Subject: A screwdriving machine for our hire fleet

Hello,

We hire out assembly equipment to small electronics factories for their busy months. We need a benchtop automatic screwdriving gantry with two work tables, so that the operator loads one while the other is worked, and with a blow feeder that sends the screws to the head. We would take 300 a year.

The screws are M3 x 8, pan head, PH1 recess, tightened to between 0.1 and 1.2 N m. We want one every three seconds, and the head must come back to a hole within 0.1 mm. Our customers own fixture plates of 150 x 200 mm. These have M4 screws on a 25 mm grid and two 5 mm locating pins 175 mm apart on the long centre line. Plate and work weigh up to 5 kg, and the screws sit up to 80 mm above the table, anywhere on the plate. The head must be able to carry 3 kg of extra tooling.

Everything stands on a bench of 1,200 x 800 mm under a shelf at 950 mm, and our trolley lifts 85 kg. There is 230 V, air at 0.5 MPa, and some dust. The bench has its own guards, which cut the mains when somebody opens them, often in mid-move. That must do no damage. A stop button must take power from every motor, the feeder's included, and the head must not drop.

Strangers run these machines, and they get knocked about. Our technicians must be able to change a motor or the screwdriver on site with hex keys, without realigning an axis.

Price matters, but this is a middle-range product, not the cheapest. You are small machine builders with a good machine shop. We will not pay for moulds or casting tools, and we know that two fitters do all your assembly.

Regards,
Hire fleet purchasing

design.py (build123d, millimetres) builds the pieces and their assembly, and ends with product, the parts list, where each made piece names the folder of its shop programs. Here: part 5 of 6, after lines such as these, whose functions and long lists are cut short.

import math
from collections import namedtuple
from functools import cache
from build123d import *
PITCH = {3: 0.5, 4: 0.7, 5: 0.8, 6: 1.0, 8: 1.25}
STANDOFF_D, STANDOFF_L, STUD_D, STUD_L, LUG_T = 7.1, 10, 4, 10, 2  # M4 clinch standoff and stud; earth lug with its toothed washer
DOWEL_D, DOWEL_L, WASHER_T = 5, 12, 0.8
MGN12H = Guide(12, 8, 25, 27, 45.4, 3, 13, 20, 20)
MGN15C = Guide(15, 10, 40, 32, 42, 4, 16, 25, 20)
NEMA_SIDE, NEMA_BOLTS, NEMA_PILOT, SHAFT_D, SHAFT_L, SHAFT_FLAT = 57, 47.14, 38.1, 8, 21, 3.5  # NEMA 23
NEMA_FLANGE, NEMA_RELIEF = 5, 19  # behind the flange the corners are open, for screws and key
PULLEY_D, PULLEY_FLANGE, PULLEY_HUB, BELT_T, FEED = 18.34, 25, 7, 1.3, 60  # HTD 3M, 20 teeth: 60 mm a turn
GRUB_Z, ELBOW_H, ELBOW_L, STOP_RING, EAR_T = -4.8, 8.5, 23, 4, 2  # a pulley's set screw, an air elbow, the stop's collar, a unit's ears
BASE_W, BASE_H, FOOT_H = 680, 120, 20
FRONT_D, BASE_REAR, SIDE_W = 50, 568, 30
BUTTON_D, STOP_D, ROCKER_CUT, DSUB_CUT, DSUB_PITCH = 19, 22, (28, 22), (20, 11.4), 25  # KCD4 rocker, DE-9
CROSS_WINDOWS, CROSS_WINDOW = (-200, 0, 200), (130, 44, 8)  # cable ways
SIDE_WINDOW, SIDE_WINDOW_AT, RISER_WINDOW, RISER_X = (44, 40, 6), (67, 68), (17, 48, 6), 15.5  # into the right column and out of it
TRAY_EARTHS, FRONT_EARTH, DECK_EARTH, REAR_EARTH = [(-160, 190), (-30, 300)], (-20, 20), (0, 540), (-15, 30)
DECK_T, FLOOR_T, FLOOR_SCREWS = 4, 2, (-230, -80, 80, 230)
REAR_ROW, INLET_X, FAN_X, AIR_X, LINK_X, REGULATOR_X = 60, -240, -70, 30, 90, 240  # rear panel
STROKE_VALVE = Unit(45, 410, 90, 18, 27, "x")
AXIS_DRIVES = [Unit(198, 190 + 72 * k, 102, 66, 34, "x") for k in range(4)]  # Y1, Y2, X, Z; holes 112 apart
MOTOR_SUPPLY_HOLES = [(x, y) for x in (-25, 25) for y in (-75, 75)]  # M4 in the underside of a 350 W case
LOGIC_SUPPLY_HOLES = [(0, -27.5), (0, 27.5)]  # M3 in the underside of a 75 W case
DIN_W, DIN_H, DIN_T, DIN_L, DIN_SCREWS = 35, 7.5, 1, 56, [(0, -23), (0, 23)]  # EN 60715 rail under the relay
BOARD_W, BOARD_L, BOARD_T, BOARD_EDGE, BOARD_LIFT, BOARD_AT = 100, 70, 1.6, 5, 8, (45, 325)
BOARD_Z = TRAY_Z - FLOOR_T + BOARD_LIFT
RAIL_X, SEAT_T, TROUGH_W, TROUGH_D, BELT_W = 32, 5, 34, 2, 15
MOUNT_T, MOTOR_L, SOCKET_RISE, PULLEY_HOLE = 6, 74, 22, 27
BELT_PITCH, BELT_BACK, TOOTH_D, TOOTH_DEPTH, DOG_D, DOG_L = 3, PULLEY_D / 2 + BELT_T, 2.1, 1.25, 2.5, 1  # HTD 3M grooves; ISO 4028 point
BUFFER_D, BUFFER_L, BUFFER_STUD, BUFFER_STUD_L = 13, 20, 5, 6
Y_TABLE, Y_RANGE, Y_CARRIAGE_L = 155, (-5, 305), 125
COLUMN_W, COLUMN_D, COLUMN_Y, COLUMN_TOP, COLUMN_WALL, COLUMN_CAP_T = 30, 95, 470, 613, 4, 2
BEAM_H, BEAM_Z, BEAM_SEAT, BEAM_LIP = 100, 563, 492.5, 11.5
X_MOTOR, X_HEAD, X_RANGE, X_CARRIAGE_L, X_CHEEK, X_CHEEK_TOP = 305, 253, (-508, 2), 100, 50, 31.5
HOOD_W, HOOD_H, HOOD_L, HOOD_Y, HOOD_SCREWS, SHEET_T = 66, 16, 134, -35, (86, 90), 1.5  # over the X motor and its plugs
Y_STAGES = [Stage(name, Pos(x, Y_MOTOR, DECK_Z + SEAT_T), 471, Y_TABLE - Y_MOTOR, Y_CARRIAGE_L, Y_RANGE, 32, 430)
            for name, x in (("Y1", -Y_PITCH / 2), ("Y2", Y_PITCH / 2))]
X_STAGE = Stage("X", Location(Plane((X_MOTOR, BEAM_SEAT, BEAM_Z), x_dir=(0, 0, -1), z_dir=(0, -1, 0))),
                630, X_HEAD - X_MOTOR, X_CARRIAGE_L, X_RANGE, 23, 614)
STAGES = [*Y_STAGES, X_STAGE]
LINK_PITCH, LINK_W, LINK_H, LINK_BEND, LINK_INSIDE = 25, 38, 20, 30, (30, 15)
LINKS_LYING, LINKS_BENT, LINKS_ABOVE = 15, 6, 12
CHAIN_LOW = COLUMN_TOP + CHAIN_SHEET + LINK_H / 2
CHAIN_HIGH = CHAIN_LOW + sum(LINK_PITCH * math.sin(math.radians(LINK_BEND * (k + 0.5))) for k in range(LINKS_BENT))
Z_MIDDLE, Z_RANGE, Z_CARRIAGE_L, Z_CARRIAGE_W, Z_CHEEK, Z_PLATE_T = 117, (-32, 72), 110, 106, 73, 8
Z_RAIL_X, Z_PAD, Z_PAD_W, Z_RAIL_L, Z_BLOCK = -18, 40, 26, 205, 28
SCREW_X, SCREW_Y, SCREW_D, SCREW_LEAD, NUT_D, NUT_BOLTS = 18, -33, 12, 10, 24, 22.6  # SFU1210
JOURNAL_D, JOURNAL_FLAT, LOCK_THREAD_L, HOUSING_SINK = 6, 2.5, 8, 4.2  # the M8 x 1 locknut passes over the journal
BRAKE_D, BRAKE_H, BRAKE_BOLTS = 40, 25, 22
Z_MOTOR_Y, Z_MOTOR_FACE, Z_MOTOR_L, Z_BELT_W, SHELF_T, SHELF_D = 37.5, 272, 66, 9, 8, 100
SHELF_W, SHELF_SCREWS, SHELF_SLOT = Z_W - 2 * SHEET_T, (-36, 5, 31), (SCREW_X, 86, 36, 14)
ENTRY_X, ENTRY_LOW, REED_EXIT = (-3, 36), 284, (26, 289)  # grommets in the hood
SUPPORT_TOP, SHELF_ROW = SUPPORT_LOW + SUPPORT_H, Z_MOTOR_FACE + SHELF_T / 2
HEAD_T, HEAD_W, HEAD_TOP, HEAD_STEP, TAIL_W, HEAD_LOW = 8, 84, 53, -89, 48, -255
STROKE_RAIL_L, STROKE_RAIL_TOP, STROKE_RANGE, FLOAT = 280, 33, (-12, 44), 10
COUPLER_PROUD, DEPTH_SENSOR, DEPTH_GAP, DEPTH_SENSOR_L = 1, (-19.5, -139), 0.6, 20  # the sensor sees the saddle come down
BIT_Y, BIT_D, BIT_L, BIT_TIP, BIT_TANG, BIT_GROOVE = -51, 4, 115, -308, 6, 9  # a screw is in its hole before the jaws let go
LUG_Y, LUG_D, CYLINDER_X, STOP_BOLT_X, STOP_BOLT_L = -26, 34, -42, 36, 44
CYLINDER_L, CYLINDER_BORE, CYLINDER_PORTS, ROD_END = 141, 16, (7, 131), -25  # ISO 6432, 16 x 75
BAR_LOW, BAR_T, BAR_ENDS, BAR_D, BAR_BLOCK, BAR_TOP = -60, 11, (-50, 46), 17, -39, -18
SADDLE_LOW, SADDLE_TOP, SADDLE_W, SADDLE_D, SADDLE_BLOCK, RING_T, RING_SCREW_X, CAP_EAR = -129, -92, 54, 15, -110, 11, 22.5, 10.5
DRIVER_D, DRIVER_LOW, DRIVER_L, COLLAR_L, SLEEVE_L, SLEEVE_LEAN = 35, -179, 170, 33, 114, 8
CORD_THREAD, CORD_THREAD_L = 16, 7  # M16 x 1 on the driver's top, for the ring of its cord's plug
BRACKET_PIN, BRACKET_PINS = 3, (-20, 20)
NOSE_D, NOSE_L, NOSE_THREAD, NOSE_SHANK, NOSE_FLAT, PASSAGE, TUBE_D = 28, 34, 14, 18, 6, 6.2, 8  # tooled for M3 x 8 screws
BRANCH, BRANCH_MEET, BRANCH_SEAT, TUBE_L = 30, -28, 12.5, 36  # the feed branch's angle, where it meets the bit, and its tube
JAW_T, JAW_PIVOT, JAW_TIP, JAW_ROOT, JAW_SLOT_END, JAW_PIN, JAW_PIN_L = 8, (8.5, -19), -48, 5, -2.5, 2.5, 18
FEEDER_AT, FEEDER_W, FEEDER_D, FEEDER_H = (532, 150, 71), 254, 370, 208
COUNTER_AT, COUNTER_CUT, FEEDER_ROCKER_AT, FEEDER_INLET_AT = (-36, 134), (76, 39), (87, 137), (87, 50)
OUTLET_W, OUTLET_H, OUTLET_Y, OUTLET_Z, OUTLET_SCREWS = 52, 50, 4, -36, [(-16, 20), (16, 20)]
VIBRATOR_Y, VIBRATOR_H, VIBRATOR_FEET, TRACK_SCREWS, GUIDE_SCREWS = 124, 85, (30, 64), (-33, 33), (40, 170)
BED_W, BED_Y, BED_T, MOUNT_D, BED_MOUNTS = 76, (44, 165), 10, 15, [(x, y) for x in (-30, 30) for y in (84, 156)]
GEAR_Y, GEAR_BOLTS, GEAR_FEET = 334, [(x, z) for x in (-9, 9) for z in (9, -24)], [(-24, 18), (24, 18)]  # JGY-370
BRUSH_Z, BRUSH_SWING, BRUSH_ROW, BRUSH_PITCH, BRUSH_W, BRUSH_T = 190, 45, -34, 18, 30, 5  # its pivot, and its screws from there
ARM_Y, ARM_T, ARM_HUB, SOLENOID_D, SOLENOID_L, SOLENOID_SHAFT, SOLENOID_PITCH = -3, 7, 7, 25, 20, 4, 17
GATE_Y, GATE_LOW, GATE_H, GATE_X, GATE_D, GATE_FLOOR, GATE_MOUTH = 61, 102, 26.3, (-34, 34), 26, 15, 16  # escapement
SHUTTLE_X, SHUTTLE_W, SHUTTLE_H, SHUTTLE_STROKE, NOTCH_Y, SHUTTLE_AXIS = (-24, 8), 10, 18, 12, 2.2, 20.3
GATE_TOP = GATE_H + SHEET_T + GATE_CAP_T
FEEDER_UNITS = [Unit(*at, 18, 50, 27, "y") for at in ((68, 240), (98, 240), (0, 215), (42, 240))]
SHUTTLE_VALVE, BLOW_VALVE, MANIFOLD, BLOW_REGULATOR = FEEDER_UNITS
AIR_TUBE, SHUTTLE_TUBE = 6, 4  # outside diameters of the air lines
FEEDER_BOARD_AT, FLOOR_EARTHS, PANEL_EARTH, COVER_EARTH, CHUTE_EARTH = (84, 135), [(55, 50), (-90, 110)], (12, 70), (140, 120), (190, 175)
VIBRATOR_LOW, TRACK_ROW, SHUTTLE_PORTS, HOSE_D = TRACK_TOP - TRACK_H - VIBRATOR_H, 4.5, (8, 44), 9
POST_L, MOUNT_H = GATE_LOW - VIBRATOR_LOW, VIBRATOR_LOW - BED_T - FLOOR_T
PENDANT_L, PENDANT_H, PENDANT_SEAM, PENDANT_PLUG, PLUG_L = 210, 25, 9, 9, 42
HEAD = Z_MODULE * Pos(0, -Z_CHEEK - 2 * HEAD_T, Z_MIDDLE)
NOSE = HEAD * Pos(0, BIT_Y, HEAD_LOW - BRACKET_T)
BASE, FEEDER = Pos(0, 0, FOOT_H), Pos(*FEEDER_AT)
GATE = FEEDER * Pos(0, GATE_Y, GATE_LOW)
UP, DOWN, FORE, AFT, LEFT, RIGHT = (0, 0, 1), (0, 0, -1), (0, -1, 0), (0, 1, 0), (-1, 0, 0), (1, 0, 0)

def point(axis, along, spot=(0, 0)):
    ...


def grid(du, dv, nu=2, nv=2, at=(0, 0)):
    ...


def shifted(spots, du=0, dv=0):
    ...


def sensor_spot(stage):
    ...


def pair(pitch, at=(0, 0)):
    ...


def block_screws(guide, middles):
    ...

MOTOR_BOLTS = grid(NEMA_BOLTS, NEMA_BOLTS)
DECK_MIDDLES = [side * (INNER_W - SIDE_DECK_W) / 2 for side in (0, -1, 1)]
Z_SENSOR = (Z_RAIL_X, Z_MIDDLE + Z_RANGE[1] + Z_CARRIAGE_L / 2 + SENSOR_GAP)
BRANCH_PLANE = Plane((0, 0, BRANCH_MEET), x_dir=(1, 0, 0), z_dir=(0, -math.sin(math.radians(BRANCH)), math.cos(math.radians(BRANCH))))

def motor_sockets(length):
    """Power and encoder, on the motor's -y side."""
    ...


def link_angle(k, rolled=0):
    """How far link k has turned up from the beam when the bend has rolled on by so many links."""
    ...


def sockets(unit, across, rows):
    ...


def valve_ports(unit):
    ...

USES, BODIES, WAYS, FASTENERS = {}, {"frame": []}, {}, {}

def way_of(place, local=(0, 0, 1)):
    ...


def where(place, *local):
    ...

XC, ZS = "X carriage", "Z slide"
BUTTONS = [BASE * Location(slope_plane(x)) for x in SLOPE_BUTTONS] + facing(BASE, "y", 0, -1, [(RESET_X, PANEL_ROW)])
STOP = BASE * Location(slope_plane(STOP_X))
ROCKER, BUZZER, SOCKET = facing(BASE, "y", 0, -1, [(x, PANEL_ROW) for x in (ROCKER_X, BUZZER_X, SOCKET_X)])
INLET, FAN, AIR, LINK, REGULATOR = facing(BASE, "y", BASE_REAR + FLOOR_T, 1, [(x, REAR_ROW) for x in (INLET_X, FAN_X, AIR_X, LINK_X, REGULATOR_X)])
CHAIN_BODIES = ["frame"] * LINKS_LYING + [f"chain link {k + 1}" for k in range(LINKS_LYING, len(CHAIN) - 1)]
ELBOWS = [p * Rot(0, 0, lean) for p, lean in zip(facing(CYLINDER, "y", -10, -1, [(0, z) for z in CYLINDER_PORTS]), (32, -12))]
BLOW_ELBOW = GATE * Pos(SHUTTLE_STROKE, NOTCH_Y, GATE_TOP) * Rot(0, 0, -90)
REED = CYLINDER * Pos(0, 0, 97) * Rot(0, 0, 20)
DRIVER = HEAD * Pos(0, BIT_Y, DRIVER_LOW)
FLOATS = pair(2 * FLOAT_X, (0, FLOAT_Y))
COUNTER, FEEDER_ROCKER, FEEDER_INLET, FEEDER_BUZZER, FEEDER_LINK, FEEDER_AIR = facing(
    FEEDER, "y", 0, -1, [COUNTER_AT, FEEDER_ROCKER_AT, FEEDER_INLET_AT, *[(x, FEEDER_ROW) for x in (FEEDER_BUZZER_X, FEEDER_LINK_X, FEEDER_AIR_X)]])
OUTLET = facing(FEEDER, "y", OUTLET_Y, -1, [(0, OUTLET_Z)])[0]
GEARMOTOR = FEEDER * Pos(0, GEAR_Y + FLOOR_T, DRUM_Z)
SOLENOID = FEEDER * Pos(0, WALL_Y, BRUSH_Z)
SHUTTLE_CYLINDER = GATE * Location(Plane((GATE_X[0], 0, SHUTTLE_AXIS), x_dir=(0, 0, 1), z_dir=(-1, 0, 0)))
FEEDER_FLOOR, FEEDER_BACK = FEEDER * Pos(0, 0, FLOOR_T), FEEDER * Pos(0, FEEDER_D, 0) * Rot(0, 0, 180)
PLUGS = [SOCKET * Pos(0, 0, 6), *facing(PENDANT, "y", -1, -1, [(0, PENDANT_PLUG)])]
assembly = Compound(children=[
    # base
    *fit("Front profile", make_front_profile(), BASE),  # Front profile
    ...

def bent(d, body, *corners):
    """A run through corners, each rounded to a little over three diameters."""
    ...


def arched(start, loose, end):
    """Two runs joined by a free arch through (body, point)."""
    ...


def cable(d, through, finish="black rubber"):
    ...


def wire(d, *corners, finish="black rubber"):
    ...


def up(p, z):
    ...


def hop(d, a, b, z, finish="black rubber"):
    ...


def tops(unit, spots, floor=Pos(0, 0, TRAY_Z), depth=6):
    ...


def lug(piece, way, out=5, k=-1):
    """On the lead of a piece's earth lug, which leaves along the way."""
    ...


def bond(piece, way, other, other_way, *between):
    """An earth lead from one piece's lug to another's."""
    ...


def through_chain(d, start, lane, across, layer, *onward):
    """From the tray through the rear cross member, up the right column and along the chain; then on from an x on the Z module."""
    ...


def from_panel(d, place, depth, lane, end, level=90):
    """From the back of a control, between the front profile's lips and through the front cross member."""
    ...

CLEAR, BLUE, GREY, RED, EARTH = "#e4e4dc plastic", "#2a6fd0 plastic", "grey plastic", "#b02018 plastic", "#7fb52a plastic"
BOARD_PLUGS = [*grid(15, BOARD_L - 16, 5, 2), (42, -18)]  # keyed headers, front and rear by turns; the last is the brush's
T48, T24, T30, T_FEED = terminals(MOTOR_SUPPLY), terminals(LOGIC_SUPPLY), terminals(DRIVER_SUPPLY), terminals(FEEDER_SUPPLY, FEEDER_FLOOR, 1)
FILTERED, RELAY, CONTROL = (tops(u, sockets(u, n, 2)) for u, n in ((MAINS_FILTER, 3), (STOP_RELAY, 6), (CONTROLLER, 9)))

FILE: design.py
ENABLES = [tops(u, sockets(u, 5, 1))[0] for u in AXIS_DRIVES]
DRIVES = [tops(u, sockets(u, 5, 1))[1:] for u in AXIS_DRIVES]  # pulses, 48 V, motor, encoder
IO = [where(Pos(*BOARD_AT, BOARD_Z), x, y, BOARD_T) for x, y in BOARD_PLUGS]
FEED_IO = [where(FEEDER * Pos(*FEEDER_BOARD_AT, BOARD_LIFT), -y, x, BOARD_T) for x, y in BOARD_PLUGS]
PORTS = tops(STROKE_VALVE, valve_ports(STROKE_VALVE), depth=0)
SHIFT_PORTS, BLOW_PORTS, AIR_PORTS, REGULATED = (tops(u, valve_ports(u), FEEDER_FLOOR, 0) for u in FEEDER_UNITS)


def motor_plugs(place, length):
    return [where(place, x, 4 - NEMA_SIDE / 2, z) for x, z in motor_sockets(length)]


def base_wiring():
    row = FOOT_H + REAR_ROW
    return [
        wire(6, where(INLET, 5, 0, -22), (INLET_X - 5, 95, row), where(ROCKER, -5, 32, -46), where(ROCKER, -5, 0, -22)),
        wire(3, where(INLET, -6, 0, -22), (INLET_X + 6, 300, row), up(lug("Tray", AFT, 15, 0), row), lug("Tray", AFT, 15, 0), lug("Tray", AFT, k=0), finish=EARTH),
        wire(3, lug("Tray", LEFT), lug("Tray", LEFT, 18), up(lug("Tray", LEFT, 18), 124), up(FILTERED[3], 124), FILTERED[3], finish=EARTH),
        bond("Tray", FORE, "Front profile", UP, up(lug("Tray", FORE, 18), 72), (FRONT_EARTH[0], 95, 72)),
        bond("Tray", RIGHT, "Rear panel", UP, up(lug("Tray", RIGHT, 18), 72), (REAR_EARTH[0], 500, 72)),
        *[wire(3, lug("Tray", AFT), lug("Tray", AFT, 18), up(lug("Tray", AFT, 18), 92), (TRAY_EARTHS[1][0], 496, 92), *between,
               lug(panel, FORE, 24, k), lug(panel, FORE, k=k), finish=EARTH)
          for panel, k, between in (("Deck", 0, []), ("Side deck", 0, [(-100, 496, 115), (DECK_MIDDLES[1], 496, 115)]),
                                    ("Side deck", 1, [(40, 496, 115), (DECK_MIDDLES[2], 496, 115)]))],
        from_panel(5, ROCKER * Pos(5, 0, 0), 22, FILTERED[1][0], FILTERED[1]),
        hop(5, FILTERED[4], RELAY[0], 100), hop(5, FILTERED[5], T24[0], 106), hop(5, RELAY[1], T48[0], 112), hop(5, RELAY[3], T30[6], 100),
        hop(4, T24[5], RELAY[7], 112, RED), hop(4, RELAY[9], IO[0], 92, RED), hop(4, T30[4], CONTROL[8], 108, GREY),
        hop(4, T24[6], CONTROL[1], 96, RED), hop(4, T24[4], RELAY[5], 118, RED),
        from_panel(4, STOP, 32, -170, RELAY[2], 97), hop(4, RELAY[4], CONTROL[0], 100, GREY),
        *[hop(5, T48[3 + k], drive[1], 110 + 6 * k, RED) for k, drive in enumerate(DRIVES)],
        *[hop(4, CONTROL[15 - 2 * k], drive[0], 100 + k, GREY) for k, drive in enumerate(DRIVES)],
        hop(3, RELAY[10], ENABLES[0], 104, RED), *[hop(3, a, b, 76, RED) for a, b in zip(ENABLES, ENABLES[1:])],
        hop(5, CONTROL[5], IO[2], 90, GREY), hop(5, CONTROL[7], IO[4], 90, GREY),
        *[from_panel(3, place, 26, lane, CONTROL[k], 84) for place, lane, k in zip(BUTTONS, (-250, -150, -50, 150), (2, 4, 6, 14))],
        from_panel(3, BUTTONS[-1], 26, -35, RELAY[8], 84), from_panel(3, BUZZER, 26, -160, IO[6], 88), from_panel(5, SOCKET, 9, 160, CONTROL[16], 92),
        hop(3, IO[7], tops(STROKE_VALVE, [(35, 0)], depth=0)[0], 80),
        wire(3, where(FAN, -28.5, 10, -FLOOR_T - 15), (FAN_X + 28.5, 420, row + 10), up(IO[1], row + 10), IO[1]),
        wire(4, where(LINK, 0, 0, -14), (LINK_X, 530, row), (55, 495, row), (55, 440, row), up(CONTROL[3], row), CONTROL[3], finish=GREY),
        wire(3, where(LINK, 0, 4, -14), (LINK_X, 530, row + 4), (48, 495, 97), (48, 440, 97), up(RELAY[11], 97), RELAY[11], finish=RED),
        wire(8, where(REGULATOR, 12, 21, 24), where(REGULATOR, 60, 21, 24), where(AIR, -70, 0, 44), where(AIR, 0, 0, 44), where(AIR, 0, 0, 2), finish=BLUE),
        wire(6, where(AIR, 0, 0, -2), (AIR_X, 530, row), (PORTS[0][0], 495, 92), up(PORTS[0], 92), PORTS[0], finish=BLUE)]

def axis_wiring():
    """Motor, encoder and home sensor of Y1, Y2 and X"""
    leads, column = [], BASE_W / 2 + COLUMN_W / 2
    for stage, drive, plug in zip(Y_STAGES, DRIVES, (IO[3], IO[5])):
        for d, start, end in zip((6, 5), drive[2:], motor_plugs(stage.frame * Pos(0, 0, -SEAT_T - MOUNT_T), MOTOR_L)):
            leads.append(wire(d, start, up(start, end[2]), (end[0], 430, end[2]), end))
        end = where(stage.frame, *sensor_spot(stage), 0)
        lane = min(end[0], -150) if end[0] < 0 else 141
        leads.append(wire(3, plug, up(plug, 96), (lane, 440, 96), (lane, 490, 96), (end[0], 500, 96), up(end, 96), end))
    for d, start, end, x, level in zip((6, 5), DRIVES[2][2:], motor_plugs(X_STAGE.frame * Pos(0, 0, -SEAT_T - MOUNT_T), MOTOR_L)[::-1],
                                       (column - 1.5, column + 6), (BEAM_Z - 33, BEAM_Z + 33)):
        leads.append(wire(d, start, up(start, 82), (start[0], 522.5, 82), (x, 522.5, 82), (x, 522.5, level), (245, 522.5, level), (245, *end[1:]), end))
    end = where(X_STAGE.frame, *sensor_spot(X_STAGE), 0)
    return [*leads, wire(3, IO[8], up(IO[8], 74), (130, 440, 74), (195, 448, 74), (195, 526, 74), (column + 2, 526, 74), (column + 2, 526, end[2]),
                         (end[0], 526, end[2]), end)]


def head_wiring():
    leads, slot = [], SHELF_SLOT[1]
    for d, start, layer, (x, z) in zip((6, 5), DRIVES[3][2:], (3.5, -3.5), motor_sockets(Z_MOTOR_L)):  # Z motor and encoder
        x, z = SCREW_X + x, Z_MOTOR_FACE + z
        leads.append(cable(d, through_chain(d, start, start[0], -6, layer, x, (x, slot, 290), (x, slot, z), (x, Z_MOTOR_Y + NEMA_SIDE / 2 - 4, z))))
    hood = [3, (3, 92, 292), (-10, 70, 288)]  # home sensor and brake down the rail's pad, the head's sensors through the hood's side
    duct = [*hood, (Z_RAIL_X, 15, 287)]
    leads.append(cable(3, through_chain(3, CONTROL[10], 200, -11.5, 4.8, *duct, (Z_RAIL_X, -18, 287), (Z_RAIL_X, -18, Z_SENSOR[1]), (Z_RAIL_X, -Z_PAD, Z_SENSOR[1]))))
    leads.append(cable(3, through_chain(3, IO[9], 204, -11.5, 1.6, *duct, (Z_RAIL_X, -28, 287), (Z_RAIL_X, -28, 13.5), (SCREW_X - 19.4, -28, 13.5))))
    reed = bent(3, ZS, where(REED, 0, 24, 6), where(REED, 0, 14, 6))
    (x, z), gap, side = DEPTH_SENSOR, HEAD_T + 6.5, -Z_CARRIAGE_W / 2 - 4
    depth = bent(3, ZS, *[where(HEAD, *p) for p in ((side, gap, HEAD_TOP), (side, gap, z), (x, gap, z), (x, DEPTH_SENSOR_L + DEPTH_GAP - MGN15C.height, z))])
    bows = [(400, 697), (425, 657)]  # slack for the whole of Z
    for end, layer, z, bow in zip((depth, reed), (-1.6, -4.8), (REED_EXIT[1] + 1.6, REED_EXIT[1] - 1.6), bows):
        run = through_chain(3, CONTROL[12], 208, -11.5, layer, *hood, (-10, REED_EXIT[0], z), (-64, REED_EXIT[0], z), (-64, 10, z))
        leads.append(cable(3, arched(run, [(XC, (X_HEAD - 62, *bow))], end)))
    upper = [(XC, (308, 594, 708)), (XC, (332, 560, 708)), (XC, (306, 512, 725)), (XC, (286, 450, 731)), (ZS, (263, 385, 741)), (ZS, (237, 346, 752))]
    lower = [(XC, (316, 594, 699)), (XC, (350, 545, 690)), (XC, (346, 490, 710)), (XC, (315, 440, 734)), (XC, (266, 400, 742)), (ZS, (224, 375, 728)),
             (ZS, (190, 352, 698)), (ZS, (183, 332, 653))]
    for elbow, arch, port, lane, layer in zip(ELBOWS, (lower, upper), PORTS[1:], (226, 233), (3.5, -3.5)):
        inlet = bent(6, ZS, where(elbow, 0, ELBOW_L, ELBOW_H), where(elbow, 0, 10, ELBOW_H))
        leads.append(cable(6, arched(through_chain(6, port, lane, 10.5, layer, -8), arch, inlet), CLEAR))
    arch = [(XC, (316, 583, 703)), (XC, (355, 552, 692)), (XC, (351, 505, 692)), (XC, (331, 450, 695)), (XC, (301, 375, 690)), ("driver", (275, 338, 666))]
    sleeve = bent(7, "driver", where(DRIVER, SLEEVE_LEAN + 0.7, 0, DRIVER_L + SLEEVE_L + 3), where(DRIVER, SLEEVE_LEAN, 0, DRIVER_L + SLEEVE_L))
    return [*leads, cable(7, arched(through_chain(7, T30[2], 241, 2.2, -3, -8), arch, sleeve))]


def feeder_wiring():
    x, y, z = FEEDER_AT
    floor, earth = "Feeder floor", lug("Feeder floor", RIGHT, k=0)
    sensor, motor = where(GATE, 0, NOTCH_Y, GATE_TOP + 20), where(GEARMOTOR, 11, 12, -55)
    coil_end, blow = where(FEEDER, 15, VIBRATOR_Y, VIBRATOR_LOW + 45), where(BLOW_ELBOW, 0, 10, ELBOW_H)
    shift = [where(SHUTTLE_CYLINDER, 0, 4, port) for port in SHUTTLE_PORTS]
    return [
        wire(5, where(FEEDER_INLET, 4, 0, -22), where(FEEDER_INLET, 4, 0, -45), where(FEEDER_ROCKER, 4, -6, -45), where(FEEDER_ROCKER, 4, -6, -22)),
        wire(3, where(FEEDER_INLET, -5, 0, -22), where(FEEDER_INLET, -5, 0, -FLOOR_EARTHS[0][1]), (x + FEEDER_INLET_AT[0] - 5, *earth[1:]), earth, finish=EARTH),
        wire(3, lug(floor, RIGHT), lug(floor, RIGHT, 18), up(lug(floor, RIGHT, 18), z + 40), up(T_FEED[2], z + 40), T_FEED[2], finish=EARTH),
        bond(floor, FORE, "Feeder front", AFT), bond(floor, LEFT, "Feeder cover", DOWN, up(lug(floor, LEFT, 18), z + 50)),
        bond(floor, AFT, "Feeder back", FORE, up(lug(floor, AFT, 18), z + PANEL_EARTH[1])), bond("Filling chute", FORE, "Feeder cover", UP),
        wire(5, where(FEEDER_ROCKER, -4, 6, -22), where(FEEDER_ROCKER, -4, 6, -40), (x + 45, y + 40, z + 170), (T_FEED[0][0], y + 40, z + 170),
             up(T_FEED[0], z + 100), T_FEED[0]),
        wire(4, T_FEED[3], up(T_FEED[3], z + 44), (T_FEED[3][0], y + 176, z + 44), (x + 88, y + 176, z + 44), up(FEED_IO[0], z + 44), FEED_IO[0], finish=RED),
        *[wire(3, where(place, 0, 0, -depth), where(place, 0, 0, -40), (x + 35, y + 40, z + level), up(plug, z + level), plug, finish=GREY)
          for place, depth, plug, level in ((COUNTER, 24, FEED_IO[2], 90), (FEEDER_LINK, 14, FEED_IO[4], 66), (FEEDER_BUZZER, 26, FEED_IO[6], 72))],
        wire(3, sensor, up(sensor, z + 172), (FEED_IO[3][0] + 8, sensor[1], z + 172), up(FEED_IO[3], z + 120), FEED_IO[3], finish=GREY),
        wire(3, FEED_IO[10], up(FEED_IO[10], z + BRUSH_Z), (FEED_IO[10][0], *where(SOLENOID, 0, SOLENOID_L + 15, 0)[1:]),
             where(SOLENOID, 0, SOLENOID_L + 15, 0), where(SOLENOID, 0, SOLENOID_L + SHEET_T, 0)),
        wire(3, FEED_IO[5], up(FEED_IO[5], coil_end[2]), (coil_end[0] + 8, *coil_end[1:]), coil_end),
        wire(3, FEED_IO[1], up(FEED_IO[1], motor[2]), (x + 112, y + 200, motor[2]), (x + 112, *motor[1:]), motor),
        *[hop(3, plug, tops(u, [(0, 19)], FEEDER_FLOOR, 0)[0], z + 76) for plug, u in ((FEED_IO[7], SHUTTLE_VALVE), (FEED_IO[9], BLOW_VALVE))],
        wire(6, where(FEEDER_AIR, 0, 0, -2), where(FEEDER_AIR, 0, 0, -25), (x + 42, y + 58, z + 57), (x + 42, y + 165, z + 57), up(AIR_PORTS[0], z + 57),
             AIR_PORTS[0], finish=BLUE),
        hop(SHUTTLE_TUBE, AIR_PORTS[2], SHIFT_PORTS[1], z + 46, BLUE), hop(6, AIR_PORTS[1], REGULATED[0], z + 54, BLUE),
        hop(6, REGULATED[2], BLOW_PORTS[0], z + 54, BLUE),
        wire(6, BLOW_PORTS[1], up(BLOW_PORTS[1], blow[2]), (BLOW_PORTS[1][0], *blow[1:]), blow, finish=BLUE),
        *[wire(SHUTTLE_TUBE, port, up(port, z + level), (port[0], y + 176, z + level), (end[0], y + 176, z + level), (end[0], y + 100, z + level),
               (end[0], y + 100, end[2]), end, finish=BLUE) for port, end, level in zip(SHIFT_PORTS[::2], shift, (63, 69))]]


def screw_hose():
    """From the escapement through the gland under the feeder, round behind it, and over to the nose."""
    drop = bent(HOSE_D, "frame", where(GATE, SHUTTLE_STROKE, NOTCH_Y, TUBE_D - TUBE_L), where(GATE, SHUTTLE_STROKE, NOTCH_Y, -40),
                where(GATE, 0, NOTCH_Y, -85), where(OUTLET, 0, 0, OUTLET_Y - GATE_Y - NOTCH_Y), where(OUTLET, 0, 0, 18))
    branch = NOSE * Location(BRANCH_PLANE)
    loop = [(508, 108, 36), (464, 118, 51), (413, 128, 76), (370, 130, 105), (351, 165, 112), (351, 225, 82), (354, 290, 24), (395, 318, 7),
            (470, 325, 6), (510, 400, 6), (505, 500, 8), (500, 580, 120), (498, 555, 318), (483, 515, 369), (442, 450, 410)]
    over = [(ZS, p) for p in ((383, 380, 424), (326, 320, 404), (288, 288, 370), (262, 278, 330))]
    return cable(HOSE_D, arched(drop, [("frame", p) for p in loop] + over,
                                bent(HOSE_D, ZS, where(branch, 0, 0, BRANCH_SEAT + TUBE_L + 5), where(branch, 0, 0, BRANCH_SEAT + TUBE_L))), CLEAR)


def pendant_cord():
    ends = [bent(7, "frame", *[where(plug, 0, 0, PLUG_L + z) for z in order]) for plug, order in zip(PLUGS, ((0, 3), (3, 0)))]
    loop = [(246, -82, 64), (248, -85, 101), (272, -60, 138), (322, -25, 162), (365, 15, 150), (392, 80, 114), (396, 175, 58), (408, 262, 38),
            (385, 345, 70), (364, 290, 114), (351, 160, 129), (356, 108, 138), (392, 98, 161), (449, 108, 188), (499, 112, 223), (525, 116, 260)]
    return cable(7, arched(ends[0], [("frame", p) for p in loop], ends[1]), ORANGE)


# ================================================================ product
def named(use, k=0, of=1):
    """The copies of a use, or the k-th of so many equal shares of them."""
    names = USES[use]
    return names[k * len(names) // of:(k + 1) * len(names) // of]


def put(use, way=None, travel=80, k=0, of=1):
    """Steps for the copies of a use, which come from one way or each along its own axis."""
    steps = {}
    for name in named(use, k, of):
        steps.setdefault(tuple(way or WAYS[name]), []).append(name)
    return [{"put": names, "from": list(w), "travel": travel} for w, names in steps.items()]


def drive_in(*uses, k=0, of=1):
    return [step for use in uses for step in put(use, None, 45, k, of)]


def together(names, way, travel=80):
    return [{"put": names, "from": list(way), "travel": travel}]


def aside(name, steps, way, travel=80):
    return [{"group": name, "steps": steps}, {"put": [f"@{name}"], "from": list(way), "travel": travel}]


def clinched(sheet):
    return [*put(sheet), *put(f"in {sheet}", None, 12)]


def earthed(piece):
    return drive_in(f"{piece} lugs", f"{piece} earths")


ANODISED, CREAM, ORANGE, BLACK = "#d3d4d8 anodised aluminium", "#e9e6df paint", "#f08a1c plastic", "black plastic"


def stage_order(k):
    """Motor, rails, idler and belt of Y1, Y2 or X."""
    frame, n, mine = STAGES[k].frame, k + 1, {"k": k, "of": 3}
    kind, own = ("Y", {"k": k, "of": 2}) if k < 2 else ("X", {})
    out, back = way_of(frame), way_of(frame, DOWN)
    bearing = lambda i: [f"Idler bearing inner-{2 * k + i}", f"Idler bearing outer-{2 * k + i}"]
    idler = [*put("Idler", **mine), *together(bearing(1), back), *put("Idler spacer", out, k=2 * k + 1, of=6), *together(bearing(2), out),
             *put("Idler spacer", back, k=2 * k, of=6)]
    return [
        *aside(f"motor {n}", [*together([f"Axis motor-{n}", f"Axis rotor-{n}"], out), *drive_in("Drive pulley", "pulleys", "Motor mount", **mine)], back, 120),
        *drive_in("motors", **mine), *drive_in(f"{kind} rail", f"{kind} rails", **own),
        *aside(f"tensioner {n}", [*put("Tensioner", **mine), *aside(f"idler {n}", idler, way_of(frame, AFT)), *put("Idler axle", out, **mine)], out),
        {"put": named(f"{kind} belt", **own), "in_place": "wound"},  # endless: it takes its clamp on the bench and goes in with the idler
        *aside(f"belt clamp {n}", [*put("Belt clamp", **mine), *put("Clamp plate", back, **mine), *drive_in("Clamp screw", **mine)], out),
        *drive_in("Tensioner washer", "tensioners", **mine),
        *put("Guide block 12", way_of(frame, AFT), STAGES[k].rail_l + 30, **mine), *drive_in("Buffer block", "buffer blocks", **mine),
        *[{"put": [buffer], "path": [[(BUFFER_STUD_L + 0.2) * v for v in WAYS[buffer]], [45 * v for v in out]]} for buffer in named("Buffer", k, 4)],
        *drive_in("Home sensor", "sensors", k=k, of=4)]


def carriage_order(k):
    frame = STAGES[k].frame
    carriage = put("Y carriage", k=k, of=2) if k < 2 else put("X carriage")
    return [*aside(f"carriage {k + 1}", [*carriage, *put("Home flag", way_of(frame, AFT), k=k, of=4), *drive_in("flags", k=k, of=4)], way_of(frame)),
            *drive_in("carriages", "belt clamps", k=k, of=3)]


def base_order():
    first = {"k": 0, "of": 2}
    panel = [*put("Front profile"), *drive_in("Push button", "Stop collar", "Stop button", "Pendant socket", "Jack post"),
             *together(["Mains switch-1", "Switch rocker-1"], FORE),
             *drive_in("Buzzer", **first), *[s for k in range(6) for s in put("Button nut", None, 25, k, 7)], *put("Stop button nut", None, 30),
             *earthed("Front profile")]
    tray = [*clinched("Tray"), *put("Board standoff", DOWN, **first), *earthed("Tray"),
            *drive_in("Motor supply", "Driver supply", "Mains filter", "DIN rail", "Controller", "Axis drive", "Stroke valve"),
            *drive_in("Logic supply", "logic supplies", **first), *drive_in("motor supply", "tray units", "Stop relay", "Interface board"), *drive_in("boards", **first)]
    frame = [*put("Left side", AFT), *put("Right side", AFT), *drive_in("Side grommet")]
    members = [[], *[[*put("Cross member", UP, 130, k, 2), *drive_in("Cross grommet", k=k, of=2)] for k in range(2)]]
    for k, member in enumerate(members):
        frame += [*member, *put("Corner angle", UP, 130, k, 3), *drive_in("angles across", "angles to sides", k=k, of=3)]
    return [*panel, *frame, *put("Corner cap", LEFT, k=0, of=2), *put("Corner cap", RIGHT, k=1, of=2), *drive_in("corner caps"),
            *aside("floor", [*put("Floor"), *put("Tray standoff", DOWN)], DOWN), *drive_in("floor"), *put("Base foot", DOWN),
            *aside("tray", tray, UP, 140), *drive_in("tray"),
            *[s for k in range(2) for s in aside(f"Y{k + 1} module", [*put("Y body", k=k, of=2), *stage_order(k)], UP, 120)],
            *drive_in("modules"), *carriage_order(0), *carriage_order(1), *drive_in("Y cover"), *put("Y end plate", FORE, 20, 0, 2), *put("Y end plate", AFT, k=1, of=2),
            *drive_in("Y ends", "table dowels", "Table", "tables")]


def closing_order():
    """Deck and rear panel shut the base when every lead is plugged in."""
    first = {"k": 0, "of": 2}
    return [*aside("deck", [*put("Deck"), *earthed("Deck")], AFT, BASE_REAR),
            *[s for k in range(2) for s in aside(f"side deck {k + 1}", drive_in("Side deck", "Side deck lugs", "Side deck earths", k=k, of=2), AFT, BASE_REAR)],
            *drive_in("decks"),
            *aside("rear panel", [*clinched("Rear panel"), *earthed("Rear panel"),
                                  *drive_in("Mains inlet", "inlets", "Signal socket", "Air union", "Union nut", **first),
                                  *drive_in("Socket nut", k=0, of=3), *drive_in("Fan", "fan", "Fan nut", "Regulator", "regulator")], AFT),
            *drive_in("rear panel")]


def bridge_order():
    """Left column, beam and right column each go onto the dowels of what stands."""
    beam = [*put("Beam"), *drive_in("beam dowels"), *stage_order(2), *carriage_order(2)]
    return [*drive_in("column dowels"), *put("Left column", LEFT), *drive_in("columns", k=0, of=2), *aside("beam", beam, RIGHT), *drive_in("beam", k=0, of=2),
            *put("Right column", RIGHT), *drive_in("columns", "beam", k=1, of=2), *drive_in("Column grommet", "X motor hood", "X hood"),
            *put("Beam cover", FORE), *drive_in("beam cover", "Column cap", "column caps"),
            *aside("chain tray", clinched("Chain tray"), UP), *drive_in("chain tray")]


def z_order():
    last = {"k": 3, "of": 4}
    thrust = [s for n in (1, 2) for s in together([f"Thrust bearing inner-{n}", f"Thrust bearing outer-{n}"], UP)]
    spindle = [*together(["Ball screw-1", "Ball nut-1"], UP), *put("Nut housing", UP, 190), *drive_in("nut flange"),
               *aside("bearing block", [*put("Bearing block"), *thrust, *drive_in("Bearing retainer", "retainer"), *drive_in("Buffer", k=7, of=8)], UP),
               *drive_in("Bearing spacer", "Bearing locknut", "Screw pulley"), *drive_in("Z pulleys", k=0, of=2)]
    foot = [*put("Z bottom plate"), *together(["Foot bearing inner-1", "Foot bearing outer-1"], UP), *together(["Brake-1", "Brake disc-1"], UP), *drive_in("brake"),
            *drive_in("Buffer", k=6, of=8)]
    motor = [*together(["Z motor-1", "Z rotor-1"], UP), *drive_in("Z pulley"), *drive_in("Z pulleys", k=1, of=2), *drive_in("Z motor plate", "Z motor screws")]
    return [*drive_in("Z dowels"), *put("Z body", FORE), *drive_in("Z body screws", "Z rail", "Z rail screws"), *put("Guide block 15", DOWN, 170, 0, 2),
            *drive_in("Home sensor", "sensors", **last), *aside("ball screw", spindle, FORE), *drive_in("support"),
            *aside("Z foot", foot, DOWN, 45), *drive_in("Z ends", k=0, of=2), *aside("Z motor", motor, AFT), *drive_in("shelf"),
            {"put": ["Z belt-1"], "in_place": "wound"},  # endless: it goes over the flanges while the motor is slid forward
            *aside("Z carriage", [*put("Z carriage"), *put("Home flag", UP, **last), *drive_in("flags", **last)], FORE), *drive_in("Z blocks", "housing", "Z top plate"),
            *drive_in("Z ends", k=1, of=2), *put("Z cover", FORE), *drive_in("Z cover screws"),
            {"group": "hood back", "steps": [*drive_in("Z hood back", "Hood grommet", "Cable entry")]},
            {"put": ["@hood back"], "path": [[-4, 4, 0], [0, 0, 110]]}, *aside("chain bracket", clinched("Chain bracket"), AFT),
            *drive_in("Z back", "Chain fixed end"), *put("Chain moving end", UP), *drive_in("chain ends"),
            *[{"put": [link], "in_place": "opened"} for link in named("Chain link")],  # each snaps onto the pins of the last
            *put("Z hood", UP, 110), *drive_in("Z hood screws")]


def head_order():
    slide = [*put("Driver saddle"), *drive_in("Float rod", "Float spring", "Push bar", "Float nut")]
    plate = [*put("Head plate"), *drive_in("Bracket dowel", "Depth sensor", "Stroke rail", "stroke rail"), *put("Guide block 15", UP, 180, 1, 2),
             *[s for lug in ("Cylinder lug", "Upper stop lug", "Lower stop lug") for s in put(lug, FORE)], *drive_in("lugs")]
    nose = [*put("Nose"), *drive_in("Feed tube", k=0, of=2), *drive_in("tube", "Jaw spring"),
            *put("Jaw", RIGHT, k=0, of=2), *put("Jaw", LEFT, k=1, of=2), *drive_in("Jaw pin")]
    driver = [*together([f"{part}-1" for part in DRIVER_PARTS], FORE), *put("Bit", DOWN)]
    cylinder = [*together(["Stroke cylinder-1", "Stroke piston-1"], UP), *put("Reed switch", way_of(REED, AFT), 25),
                *drive_in("Air elbow", k=0, of=3), *drive_in("Air elbow", k=1, of=3)]
    return [*drive_in("head dowels", k=0, of=2), *put("Slide plate", FORE), *drive_in("slide"), *drive_in("head dowels", k=1, of=2),
            *aside("head plate", plate, FORE), *drive_in("head", "Stop bolt"), *put("stop nuts", None, 30),
            *aside("float", [*slide, *aside("coupler", [*put("Rod coupler"), *put("Coupler nut", DOWN)], UP)], FORE), *drive_in("head blocks"),
            *put("Cylinder nut", FORE), *aside("cylinder", cylinder, UP, 90),
            *aside("driver", driver, FORE), *put("Driver cap", FORE), *drive_in("clamp", "Cord plug"),
            *aside("nose", [*nose, *drive_in("Nose bracket", "Nose nut", "nose")], DOWN, 70), *drive_in("bracket")]


def feeder_order():
    second = {"k": 1, "of": 2}
    drum = [*drive_in("Drum back", "Drum hub"), *[s for piece in ("Drum vane", "Drum band", "Drum rim") for s in put(piece, FORE)]]
    lifter = [*put("Gearmotor bracket"), *together(["Drum gearmotor-1", "Drum shaft-1"], AFT), *drive_in("gearmotor"),
              *aside("drum", drum, FORE), *drive_in("drum hub")]
    front = [*clinched("Feeder front"), *earthed("Feeder front"), *drive_in("Counter"), *together(["Feeder switch-1", "Switch rocker-2"], FORE),
             *drive_in("Buzzer", "Mains inlet", "inlets", "Signal socket", "Air union", "Union nut", **second),
             *drive_in("Button nut", k=6, of=7), *drive_in("Socket nut", k=1, of=3)]
    track = [*put("Track bed"), *put("Rubber mount", DOWN), *put("Vibrator"), *drive_in("bed", k=0, of=2), *drive_in("Track"), *put("Head guide", RIGHT),
             *put("Catch wing", RIGHT, k=0, of=2), *put("Catch wing", LEFT, **second), *drive_in("track")]
    cover = [*clinched("Feeder cover"), *earthed("Feeder cover"), *aside("chute", [*clinched("Filling chute"), *earthed("Filling chute")], DOWN, 220),
             *drive_in("Lid frame", "Lid bar", "lid frame")]
    gate = [*put("Escapement body"), *drive_in("Feed tube", **second), *put("Escapement post", DOWN),
            *aside("shuttle", [*put("Shuttle"), *put("Escapement ledge", RIGHT)], UP),
            *together(["Shuttle cylinder-1", "Shuttle piston-1"], LEFT), *drive_in("rod lock", "Escapement cap", "escapement", "Screw sensor"),
            *drive_in("Air elbow", k=2, of=3)]
    return [*clinched("Feeder floor"), *put("Board standoff", DOWN, **second), *earthed("Feeder floor"), *drive_in("Floor grommet"),
            *aside("outlet", [*put("Outlet bracket"), *drive_in("Hose gland"), *drive_in("Socket nut", k=2, of=3)], DOWN), *drive_in("outlet"),
            *[s for k in range(4) for s in aside(f"foot {k + 1}", [*put("Feeder foot", k=k, of=4), *drive_in("foot nuts", k=k, of=8)], DOWN)],
            *drive_in("foot nuts", "Logic supply", "logic supplies", **second),
            *drive_in("Shuttle valve", "Blow valve", "Air manifold", "Blow regulator", "feeder units", "Feeder board"), *drive_in("boards", **second),
            *aside("hopper", [*put("Hopper wall"), *put("Hopper", FORE), *put("Hopper front")], UP, 190), *drive_in("wall"),
            {"group": "lifter", "steps": lifter}, {"put": ["@lifter"], "path": [[0, 2, 0], [0, 0, 210]]}, *drive_in("gear bracket"),
            {"group": "track", "steps": [*track, *aside("escapement", gate, FORE, 40), *drive_in("bed", **second)]},
            {"put": ["@track"], "path": [[0, -29, 0], [0, 0, 210]]}, *drive_in("mounts"),
            *together(["Brush solenoid-1", "Brush shaft-1"], AFT), *drive_in("solenoid"),
            *aside("brush", [*put("Brush arm"), *put("Brush", FORE), *drive_in("brush")], FORE, 20), *drive_in("brush arm"),
            *aside("feeder front", front, FORE), *aside("feeder back", [*clinched("Feeder back"), *earthed("Feeder back")], AFT),
            *drive_in("feeder panels"), *aside("cover", cover, UP, 220), *drive_in("feeder cover", "Lid")]


def joint(name, kind, on, moves, place, axis=UP, **more):
    return {"name": name, "type": kind, "on": on, "moves": moves, "at": where(place, 0, 0, 0), "axis": way_of(place, axis), **more}


def link_hinge(k):
    return link_angle(k) - link_angle(k - 1)


def chain_pose(rolled):
    """X, and the chain's hinges, when its bend has rolled on by so many links."""
    links = range(LINKS_LYING, len(CHAIN_BODIES))
    angles = {k: link_angle(k, rolled) for k in [LINKS_LYING - 1, *links]}
    above = [k for k in links if angles[k] == 180]
    short = (CHAIN_HIGH - CHAIN_LOW) / LINK_PITCH - sum(math.sin(math.radians(angles[k])) for k in links)
    angles |= {k: 180 - math.degrees(math.asin(short / len(above))) for k in above}
    return {"X": LINK_PITCH * sum(math.cos(math.radians(link_angle(k))) - math.cos(math.radians(angles[k])) for k in links),
            **{CHAIN_BODIES[k]: angles[k] - angles[k - 1] - link_hinge(k) for k in links[:-1]}}


def traverse(start, end, tables):
    """X rolls the chain from one link to another, a quarter of a link a step; the tables move meanwhile."""
    count = 4 * abs(end - start)
    return [{"move": {**chain_pose(start + (end - start) * n / count), **{name: a + (b - a) * n / count for name, (a, b) in tables.items()}},
             "seconds": 0.05, "steady": True} for n in range(1, count + 1)]


def drive_screw(n):
    return [{"move": {"Z": -20, "shuttle": SHUTTLE_STROKE, "brush": BRUSH_SWING, "drum": 120 * n - 80}, "seconds": 0.4},
            {"move": {"stroke": STROKE_RANGE[0] + 1, "spindle": 1080 * n, "shuttle": 0, "brush": 0, "drum": 120 * n - 30}, "seconds": 0.7},
            {"move": {"stroke": STROKE_RANGE[1], "Z": 30, "drum": 120 * n}, "seconds": 0.4}]


def made(material, finish, *names):
    return {name: {"folder": name.lower().replace(" ", "_"), "material": material, "finish": finish} for name in names}


def bought(what, material, finish, grams, *threads):
    return {"bought": what, "material": material, "finish": finish, "grams": grams, **({"threads": sum(threads, [])} if threads else {})}


def thread(male, d, axis, a, b, spots=((0, 0),), pitch=None):
    return [{"male": male, "d": d, "pitch": pitch or PITCH[d], "from": list(point(axis, a, s)), "to": list(point(axis, b, s))} for s in spots]


def runner(name, guide, grams):
    return bought(f"linear guide block {name}", STEEL, "steel", grams, thread(False, 3, "z", guide.height, guide.height - 3.8, block_screws(guide, [(0, 0)])))


def panel_nut(d, high):
    return bought(f"panel nut M{d}x1", BRASS, "chrome", 3, thread(False, d, "z", 0, high, pitch=1))


STEEL, BRASS, ALUMINIUM = "steel C45", "brass C360", "aluminium 6061-T6"
AXIS_MOTOR = "closed-loop stepper motor NEMA 23, 1.2 N m, 48 V 4 A, 1000-line encoder"
Z_STEPPER = "closed-loop stepper motor NEMA 23, 1.0 N m, 48 V 3 A, 1000-line encoder, flange tapped M4"
SCREWDRIVER = "brushless electric screwdriver with planetary gear motor, clutch, quick-change chuck and cord socket M16x1, 30 V 48 W, 0.1 to 1.2 N m, 1000 rpm"
BALL_SCREW, Z_BRAKE = "ball screw SFU1210 with nut, ends machined", "power-off brake 0.5 N m, 24 V 5 W"
AIR_CYLINDER, PIN_CYLINDER = "air cylinder ISO 6432, 16 x 75, magnetic piston", "air cylinder 10 x 15, nose M8x1, push-in ports"
WORM_MOTOR, TEACH_PENDANT, THRUST = "worm gear motor JGY-370, 24 V 5 W, 20 rpm", "teach pendant 320 x 240, 5 V", "angular-contact bearing 708"
KCD4, ROTARY_SOLENOID = "rocker switch KCD4, 250 V 16 A", "rotary solenoid actuator 25 mm, 45 degrees, spring return, 24 V 3 W"
DRIVER_PARTS = ("Screwdriver", "Torque ring", "Driver lever", "Driver spindle")
DOWELLED = ("Y carriage-1", "Y carriage-2", "Left side-1", "Right side-1", "Beam-1", "Beam-1", "X carriage-1", "Z carriage-1", "Slide plate-1")  # a pair each
UNDER_BIT = where(NOSE, 0, 0, 0)[1] - Y_TABLE  # brings a table's middle under the bit

PIECES = {
    **made("aluminium 6063-T6", ANODISED, "Front profile", "Left side", "Right side", "Cross member", "Y body", "Y cover", "Y carriage",
           "Left column", "Right column", "Beam", "X carriage", "Z body", "Z cover", "Z carriage"),
    **made("aluminium 6063-T6", "aluminium", "Corner angle"),
    **made(ALUMINIUM, "aluminium", "Table", "Motor mount", "Tensioner", "Belt clamp", "Buffer block", "Z top plate", "Z bottom plate", "Nut housing", "Bearing block",
           "Z motor plate", "Slide plate", "Head plate", "Cylinder lug", "Upper stop lug", "Lower stop lug", "Push bar", "Driver saddle", "Driver cap",
           "Nose bracket", "Escapement body", "Escapement cap", "Track bed", "Brush arm"),
    **made("aluminium 5052-H32", ANODISED, "Beam cover", "Column cap", "X motor hood", "Z hood", "Z hood back"),
    **made("stainless steel 304", "stainless steel", "Corner cap", "Deck", "Y end plate", "Home flag", "Bearing retainer", "Outlet bracket", "Hopper wall",
           "Hopper", "Filling chute", "Catch wing", "Head guide", "Chain tray", "Chain bracket", "Drum band", "Drum rim", "Drum back", "Drum vane", "Drum hub",
           "Side deck", "Clamp plate", "Hopper front", "Escapement ledge"),
    **made("steel DC01", "zinc steel", "Floor", "Tray", "Gearmotor bracket"),
    **made("steel DC01", CREAM, "Rear panel", "Feeder floor", "Feeder front", "Feeder back", "Feeder cover"),
    **made("stainless steel 303", "stainless steel", "Idler axle", "Float rod", "Feed tube"),
    **made("stainless steel 420", "stainless steel", "Nose", "Jaw", "Track", "Shuttle"),
    **made("spring steel", "blackened steel", "Float spring", "Jaw spring"),
    **made("acrylic", BLACK, "Lid frame", "Lid bar", "Lid"), **made("FR4", "green plastic", "Interface board", "Feeder board"),
    "Base foot": bought("rubber machine foot 54 x 20, stud M8", "rubber", "black rubber", 70, thread(True, 8, "z", 0, 12)),
    "Feeder foot": bought("levelling foot 38, stem M8", STEEL, "black rubber", 55, thread(True, 8, "z", 32, FEEDER_AT[2] + 12)),
    "Push button": bought("push button 19 mm, 24 V", "stainless steel 304", "chrome", 18, thread(True, BUTTON_D, "z", 0, -12, pitch=1)),
    "Buzzer": bought("flashing buzzer 19 mm, 24 V", "PC", "#8c1018 plastic", 12, thread(True, BUTTON_D, "z", 0, -12, pitch=1)),
    "Stop button": bought("emergency stop button 22 mm, 2 NC", "PC", "#d8201c plastic", 35, thread(True, STOP_D, "z", 0, -12, pitch=1)),
    "Stop collar": bought("emergency stop collar 22 mm", "PC", "#f0b81c plastic", 3),
    "Button nut": panel_nut(BUTTON_D, 3), "Stop button nut": panel_nut(STOP_D, 3), "Socket nut": panel_nut(16, 3), "Union nut": panel_nut(14, 4),
    "Mains switch": bought(KCD4, "PA6", BLACK, 12), "Feeder switch": bought(KCD4, "PA6", BLACK, 12), "Switch rocker": bought(KCD4, "PC", "#b8161c plastic", 2),
    "Counter": bought("operator panel with display and four keys, 5 V serial port, 24 V 1 W", "ABS", BLACK, 60),
    "Pendant socket": bought("D-sub socket DE-9", STEEL, "zinc steel", 8),
    "Jack post": bought("D-sub jack post M3", BRASS, "chrome", 1, thread(True, 3, "z", 0, -5), thread(False, 3, "z", 5, 1)),
    "Pendant plug": bought("moulded D-sub plug DE-9 with thumb screws", "PVC", ORANGE, 20, thread(True, 3, "z", 0, -3.5, pair(DSUB_PITCH))),
    "Pendant": bought(TEACH_PENDANT, "ABS", ORANGE, 250, thread(False, 3, "y", -1, 4, pair(DSUB_PITCH, (0, PENDANT_PLUG)))),
    "Pendant face": bought(TEACH_PENDANT, "ABS", "#34363c plastic", 200),
    "Mains inlet": bought("mains inlet IEC C14 with fuse, 250 V 6.3 A", "PA6", BLACK, 20),
    "Signal socket": bought("panel socket GX16, 5 pins, 5 A", BRASS, "chrome", 12, thread(True, 16, "z", 0, -14, pitch=1)),
    "Air union": bought("push-in bulkhead union, 8 to 6 mm", BRASS, "chrome", 25, thread(True, 14, "z", 0, -16, pitch=1)),
    "Hose gland": bought("hose gland M16x1", "PA6", "white plastic", 8, thread(True, 16, "z", 0, -16, pitch=1)),
    "Fan": bought("fan 60 x 15, 24 V 2 W", "PBT-GF30", BLACK, 45), "Fan nut": {"bought": "ISO10511 M4"},
    "Regulator": bought("air filter regulator with gauge, 0.05 to 0.85 MPa", "zinc", "dark grey paint", 260, thread(False, 4, "z", 0, 4, pair(28))),
    "Motor supply": bought("power supply 230 V to 48 V 7.3 A 350 W", ALUMINIUM, "aluminium", 760, thread(False, 4, "z", 0, 5, MOTOR_SUPPLY_HOLES)),
    "Logic supply": bought("power supply 230 V to 24 V 3.2 A 75 W", ALUMINIUM, "aluminium", 250, thread(False, 3, "z", 0, 4, LOGIC_SUPPLY_HOLES)),
    "Driver supply": bought("screwdriver power supply 230 V to 30 V 60 W with start and torque signals, flanged case", "ABS", BLACK, 450),
    "Mains filter": bought("mains filter 250 V 6 A", STEEL, "zinc steel", 130),
    "Stop relay": bought("safety relay with reset, coil 24 V, 3 NO and 1 NC of 250 V 8 A", "PA6", "#e8c020 plastic", 150),
    "DIN rail": bought(f"DIN rail {DIN_W} x {DIN_H}, {DIN_L} long", STEEL, "zinc steel", 19),
    "Controller": bought("four-axis motion controller with sourcing (PNP) outputs, 24 V 6 W", STEEL, "dark grey paint", 520),
    "Axis drive": bought("closed-loop stepper driver CL57, 48 V 5 A", ALUMINIUM, "black paint", 280),
    "Stroke valve": bought("solenoid valve 5/2, 24 V 2.5 W, on a sub-base with push-in fittings", ALUMINIUM, "aluminium", 130),
    "Shuttle valve": bought("miniature solenoid valve 5/2, 24 V 2 W, on a sub-base with push-in fittings for 4 mm tube", ALUMINIUM, "aluminium", 70),
    "Blow valve": bought("miniature solenoid valve 3/2, 24 V 2 W, on a sub-base with push-in fittings", ALUMINIUM, "aluminium", 70),
    "Air manifold": bought("air manifold, 3 ports, with push-in fittings, two of 6 mm and one of 4 mm", ALUMINIUM, "aluminium", 60),
    "Blow regulator": bought("miniature air regulator, 0.05 to 0.4 MPa, with bracket and push-in fittings", ALUMINIUM, "aluminium", 60),
    "Earth lug": bought("earth ring terminal M4 with toothed washer", "copper", "copper", 1),
    "Earth stud": {"bought": f"STUD M4x{STUD_L}"}, "Earth nut": {"bought": "ISO10511 M4"},
    "Clinch nut M3": {"bought": "CLINCH M3"}, "Clinch nut M4": {"bought": "CLINCH M4"},
    "Tray standoff": {"bought": "STANDOFF M4x10"}, "Board standoff": {"bought": "STANDOFF M3x8"},
    "Axis motor": bought(AXIS_MOTOR, STEEL, "black paint", 720), "Axis rotor": bought(AXIS_MOTOR, STEEL, "steel", 230),
    "Z motor": bought(Z_STEPPER, STEEL, "black paint", 600, thread(False, 4, "z", 0, -NEMA_FLANGE, MOTOR_BOLTS)), "Z rotor": bought(Z_STEPPER, STEEL, "steel", 180),
    **{name: bought(f"timing pulley HTD 3M, 20 teeth, {width} wide, bore {bore}", ALUMINIUM, "aluminium", 14, thread(False, 4, "x", bore / 2, 9, [(0, GRUB_Z)]))
       for name, width, bore in (("Drive pulley", BELT_W, SHAFT_D), ("Z pulley", Z_BELT_W, SHAFT_D), ("Screw pulley", Z_BELT_W, JOURNAL_D))},
    "Clamp screw": bought("dog-point set screw M4 x 6", STEEL, "blackened steel", 0.4, thread(True, 4, "z", 0, 6 - DOG_L)),
    "Idler": bought("idler pulley HTD 3M, 20 teeth, 15 wide, bore 13", ALUMINIUM, "aluminium", 7),
    "Idler bearing inner": {"bought": "BEARING 695"}, "Idler bearing outer": {"bought": "BEARING 695"}, "Tensioner washer": {"bought": "ISO7089 M4"},
    "Idler spacer": bought("spacer ring 5 x 7 x 5", STEEL, "steel", 0.7),
    "Foot bearing inner": {"bought": "BEARING 688"}, "Foot bearing outer": {"bought": "BEARING 688"},

    "Thrust bearing inner": bought(THRUST, "bearing steel 100Cr6", "steel", 4), "Thrust bearing outer": bought(THRUST, "bearing steel 100Cr6", "steel", 8),
    "Bearing spacer": bought("spacer ring 8 x 12 x 3", STEEL, "steel", 1.5), "Bearing locknut": {"bought": "ISO4035 M8x1"},
    **{name: bought(f"timing belt HTD {2 * centres + FEED:g}-3M-{width}", "rubber CR", "black rubber", grams) for name, centres, width, grams in (
        ("Y belt", Y_STAGES[0].span, BELT_W, 36), ("X belt", X_STAGE.span, BELT_W, 48), ("Z belt", Z_MOTOR_Y - SCREW_Y, Z_BELT_W, 4))},
    **{name: bought(f"linear guide rail MGN{guide.rail_w} x {length}", STEEL, "steel", round(length * guide.rail_w * guide.rail_h * 0.007))
       for name, guide, length in (("Y rail", MGN12H, Y_STAGES[0].rail_l), ("X rail", MGN12H, X_STAGE.rail_l), ("Z rail", MGN15C, Z_RAIL_L),
                                   ("Stroke rail", MGN15C, STROKE_RAIL_L))},
    "Guide block 12": runner("MGN12H", MGN12H, 54), "Guide block 15": runner("MGN15C", MGN15C, 59),
    "Buffer": bought(f"polyurethane buffer {BUFFER_D} x {BUFFER_L}, 95 Shore A, steel stud M{BUFFER_STUD}", "TPU", "black rubber", 5,
                     thread(True, BUFFER_STUD, "z", 0, -BUFFER_STUD_L)),
    "Hood grommet": bought("rubber grommet for a 10 mm hole", "rubber", "black rubber", 0.3),
    "Floor grommet": bought("rubber grommet for a 16 mm hole", "rubber", "black rubber", 0.6),
    **{name: bought(f"rubber edge grommet for a window {w} x {h}", "rubber", "black rubber", grams)
       for name, (w, h, _), grams in (("Cross grommet", CROSS_WINDOW, 13), ("Side grommet", SIDE_WINDOW, 7), ("Column grommet", RISER_WINDOW, 1))},
    "Cable entry": bought("slit cable entry grommet 39 x 20", "rubber", "black rubber", 3),
    "Home sensor": bought("slot photo sensor, 24 V", "PBT-GF30", BLACK, 3),
    **{name: bought("drag chain 15 x 30, R48", "PA6", BLACK, 7) for name in ("Chain fixed end", "Chain link", "Chain moving end")},
    "Ball screw": bought(BALL_SCREW, STEEL, "steel", 210, thread(True, 8, "z", SUPPORT_TOP, SUPPORT_TOP + LOCK_THREAD_L, pitch=1)),
    "Ball nut": bought(BALL_SCREW, STEEL, "steel", 150),
    "Brake": bought(Z_BRAKE, STEEL, "blackened steel", 170, thread(False, 3, "z", 0, 8, grid(BRAKE_BOLTS, BRAKE_BOLTS))), "Brake disc": bought(Z_BRAKE, STEEL, "steel", 25),
    "Stroke cylinder": bought(AIR_CYLINDER, "stainless steel 304", "chrome", 95, thread(True, 16, "z", 0, -18, pitch=1.5),
                              thread(False, 5, "y", -10, -5, [(0, z) for z in CYLINDER_PORTS])),
    "Stroke piston": bought(AIR_CYLINDER, "stainless steel 304", "chrome", 32, thread(True, 6, "z", 0, 14)),
    "Cylinder nut": {"bought": "ISO4035 M16x1.5"}, "Nose nut": {"bought": "ISO4035 M14x1.5"}, "Float nut": {"bought": "ISO10511 M4"},
    "Thin nut M8": {"bought": "ISO4035 M8", "finish": "blackened steel"}, "Coupler nut": {"bought": "ISO4032 M6", "finish": "blackened steel"},
    "Dowel": {"bought": f"ISO2338 {DOWEL_D}x{DOWEL_L}"}, "Bracket dowel": {"bought": f"ISO2338 {BRACKET_PIN}x{DOWEL_L}"},
    "Jaw pin": bought(f"coiled spring pin {JAW_PIN} x {JAW_PIN_L}", "stainless steel 420", "stainless steel", 0.5),
    "Depth sensor": bought("inductive proximity sensor M5x0.5, all metals, range 1 mm, NPN, 24 V", "stainless steel 304", "steel", 4,
                           thread(True, 5, "z", 0, MGN15C.height - DEPTH_GAP - DEPTH_SENSOR_L, pitch=0.5)),
    "Rod coupler": bought("floating joint M6", STEEL, "chrome", 30, thread(True, 6, "z", 8, -BAR_T - COUPLER_PROUD), thread(False, 6, "z", 34, 24)),
    "Stop bolt": bought("stop bolt M8 with urethane tip", STEEL, "blackened steel", 14, thread(True, 8, "z", 4.5, STOP_BOLT_L - 5)),
    "Air elbow": bought("throttle elbow M5 for 6 mm tube", BRASS, BLACK, 9, thread(True, 5, "z", 0, -4)),
    "Reed switch": {**bought("reed switch with spring clip, 24 V", "PA6", "steel", 2), "flexible": True},
    "Screwdriver": bought(SCREWDRIVER, "ABS", ORANGE, 380, thread(True, CORD_THREAD, "z", DRIVER_L, DRIVER_L + CORD_THREAD_L, pitch=1)), "Torque ring": bought(SCREWDRIVER, "PA6", BLACK, 50), "Driver lever": bought(SCREWDRIVER, "ABS", BLACK, 6),
    "Cord plug": bought("screwdriver cord plug with locking ring M16x1, 6 pins, 5 A", "PVC", BLACK, 14,
                        thread(False, CORD_THREAD, "z", 0, CORD_THREAD_L + 1, pitch=1)), "Driver spindle": bought(SCREWDRIVER, STEEL, "steel", 50),
    "Bit": bought(f"screwdriver bit PH1, 4 mm half-moon shank, {BIT_L} long", "tool steel O1", "steel", 12),
    "Drum gearmotor": bought(WORM_MOTOR, STEEL, "zinc steel", 150, thread(False, 3, "y", 0, 6, GEAR_BOLTS)), "Drum shaft": bought(WORM_MOTOR, STEEL, "steel", 20),
    "Vibrator": bought("linear vibrator 24 V 10 W", STEEL, "dark grey paint", 950, thread(False, 4, "z", 0, 8, grid(*VIBRATOR_FEET))),
    "Escapement post": bought(f"hexagon spacer M4 x {POST_L}", STEEL, "zinc steel", 30, thread(False, 4, "z", 0, 10), thread(True, 4, "z", POST_L, POST_L + 6)),
    "Rubber mount": bought(f"rubber-metal mount {MOUNT_D} x {MOUNT_H}, M4 stud and M4 socket", "rubber NR", "black rubber", 8,
                           thread(False, 4, "z", 0, 5), thread(True, 4, "z", MOUNT_H, MOUNT_H + BED_T)),
    "Brush solenoid": bought(ROTARY_SOLENOID, STEEL, "zinc steel", 50, thread(False, 3, "y", 0, 6, pair(SOLENOID_PITCH))),
    "Brush shaft": bought(ROTARY_SOLENOID, STEEL, "steel", 8),
    "Brush": bought("nylon strip brush 30 mm", "PA6", BLACK, 4),
    "Screw sensor": bought("diffuse photo sensor M5x0.5 with teach-in, range to 10 mm, NPN, 24 V", "stainless steel 304", "steel", 6, thread(True, 5, "z", 0, -5.5, pitch=0.5)),
    "Shuttle cylinder": bought(PIN_CYLINDER, "stainless steel 304", "chrome", 28, thread(True, 8, "z", 0, -9, pitch=1)),
    "Shuttle piston": bought(PIN_CYLINDER, "stainless steel 304", "chrome", 7, thread(True, 4, "z", -8, -18)),
}
PIECES["Float rod"]["threads"] = thread(True, 4, "z", -1.3, -8) + thread(True, 4, "z", *(BAR_LOW + BAR_T - SADDLE_TOP + z for z in (1.3, 7)))
PIECES["Driver saddle"]["threads"] = thread(False, 4, "z", *(SADDLE_TOP - SADDLE_LOW - z for z in (0, 10)), shifted(FLOATS, 0, MGN15C.height))

if __name__ == "__main__":
    product = {
        "name": "Benchtop twin-table screwdriving gantry with blow feeder",
        "yearly": 300,
        "pieces": {**PIECES, **FASTENERS},
        "bodies": BODIES,
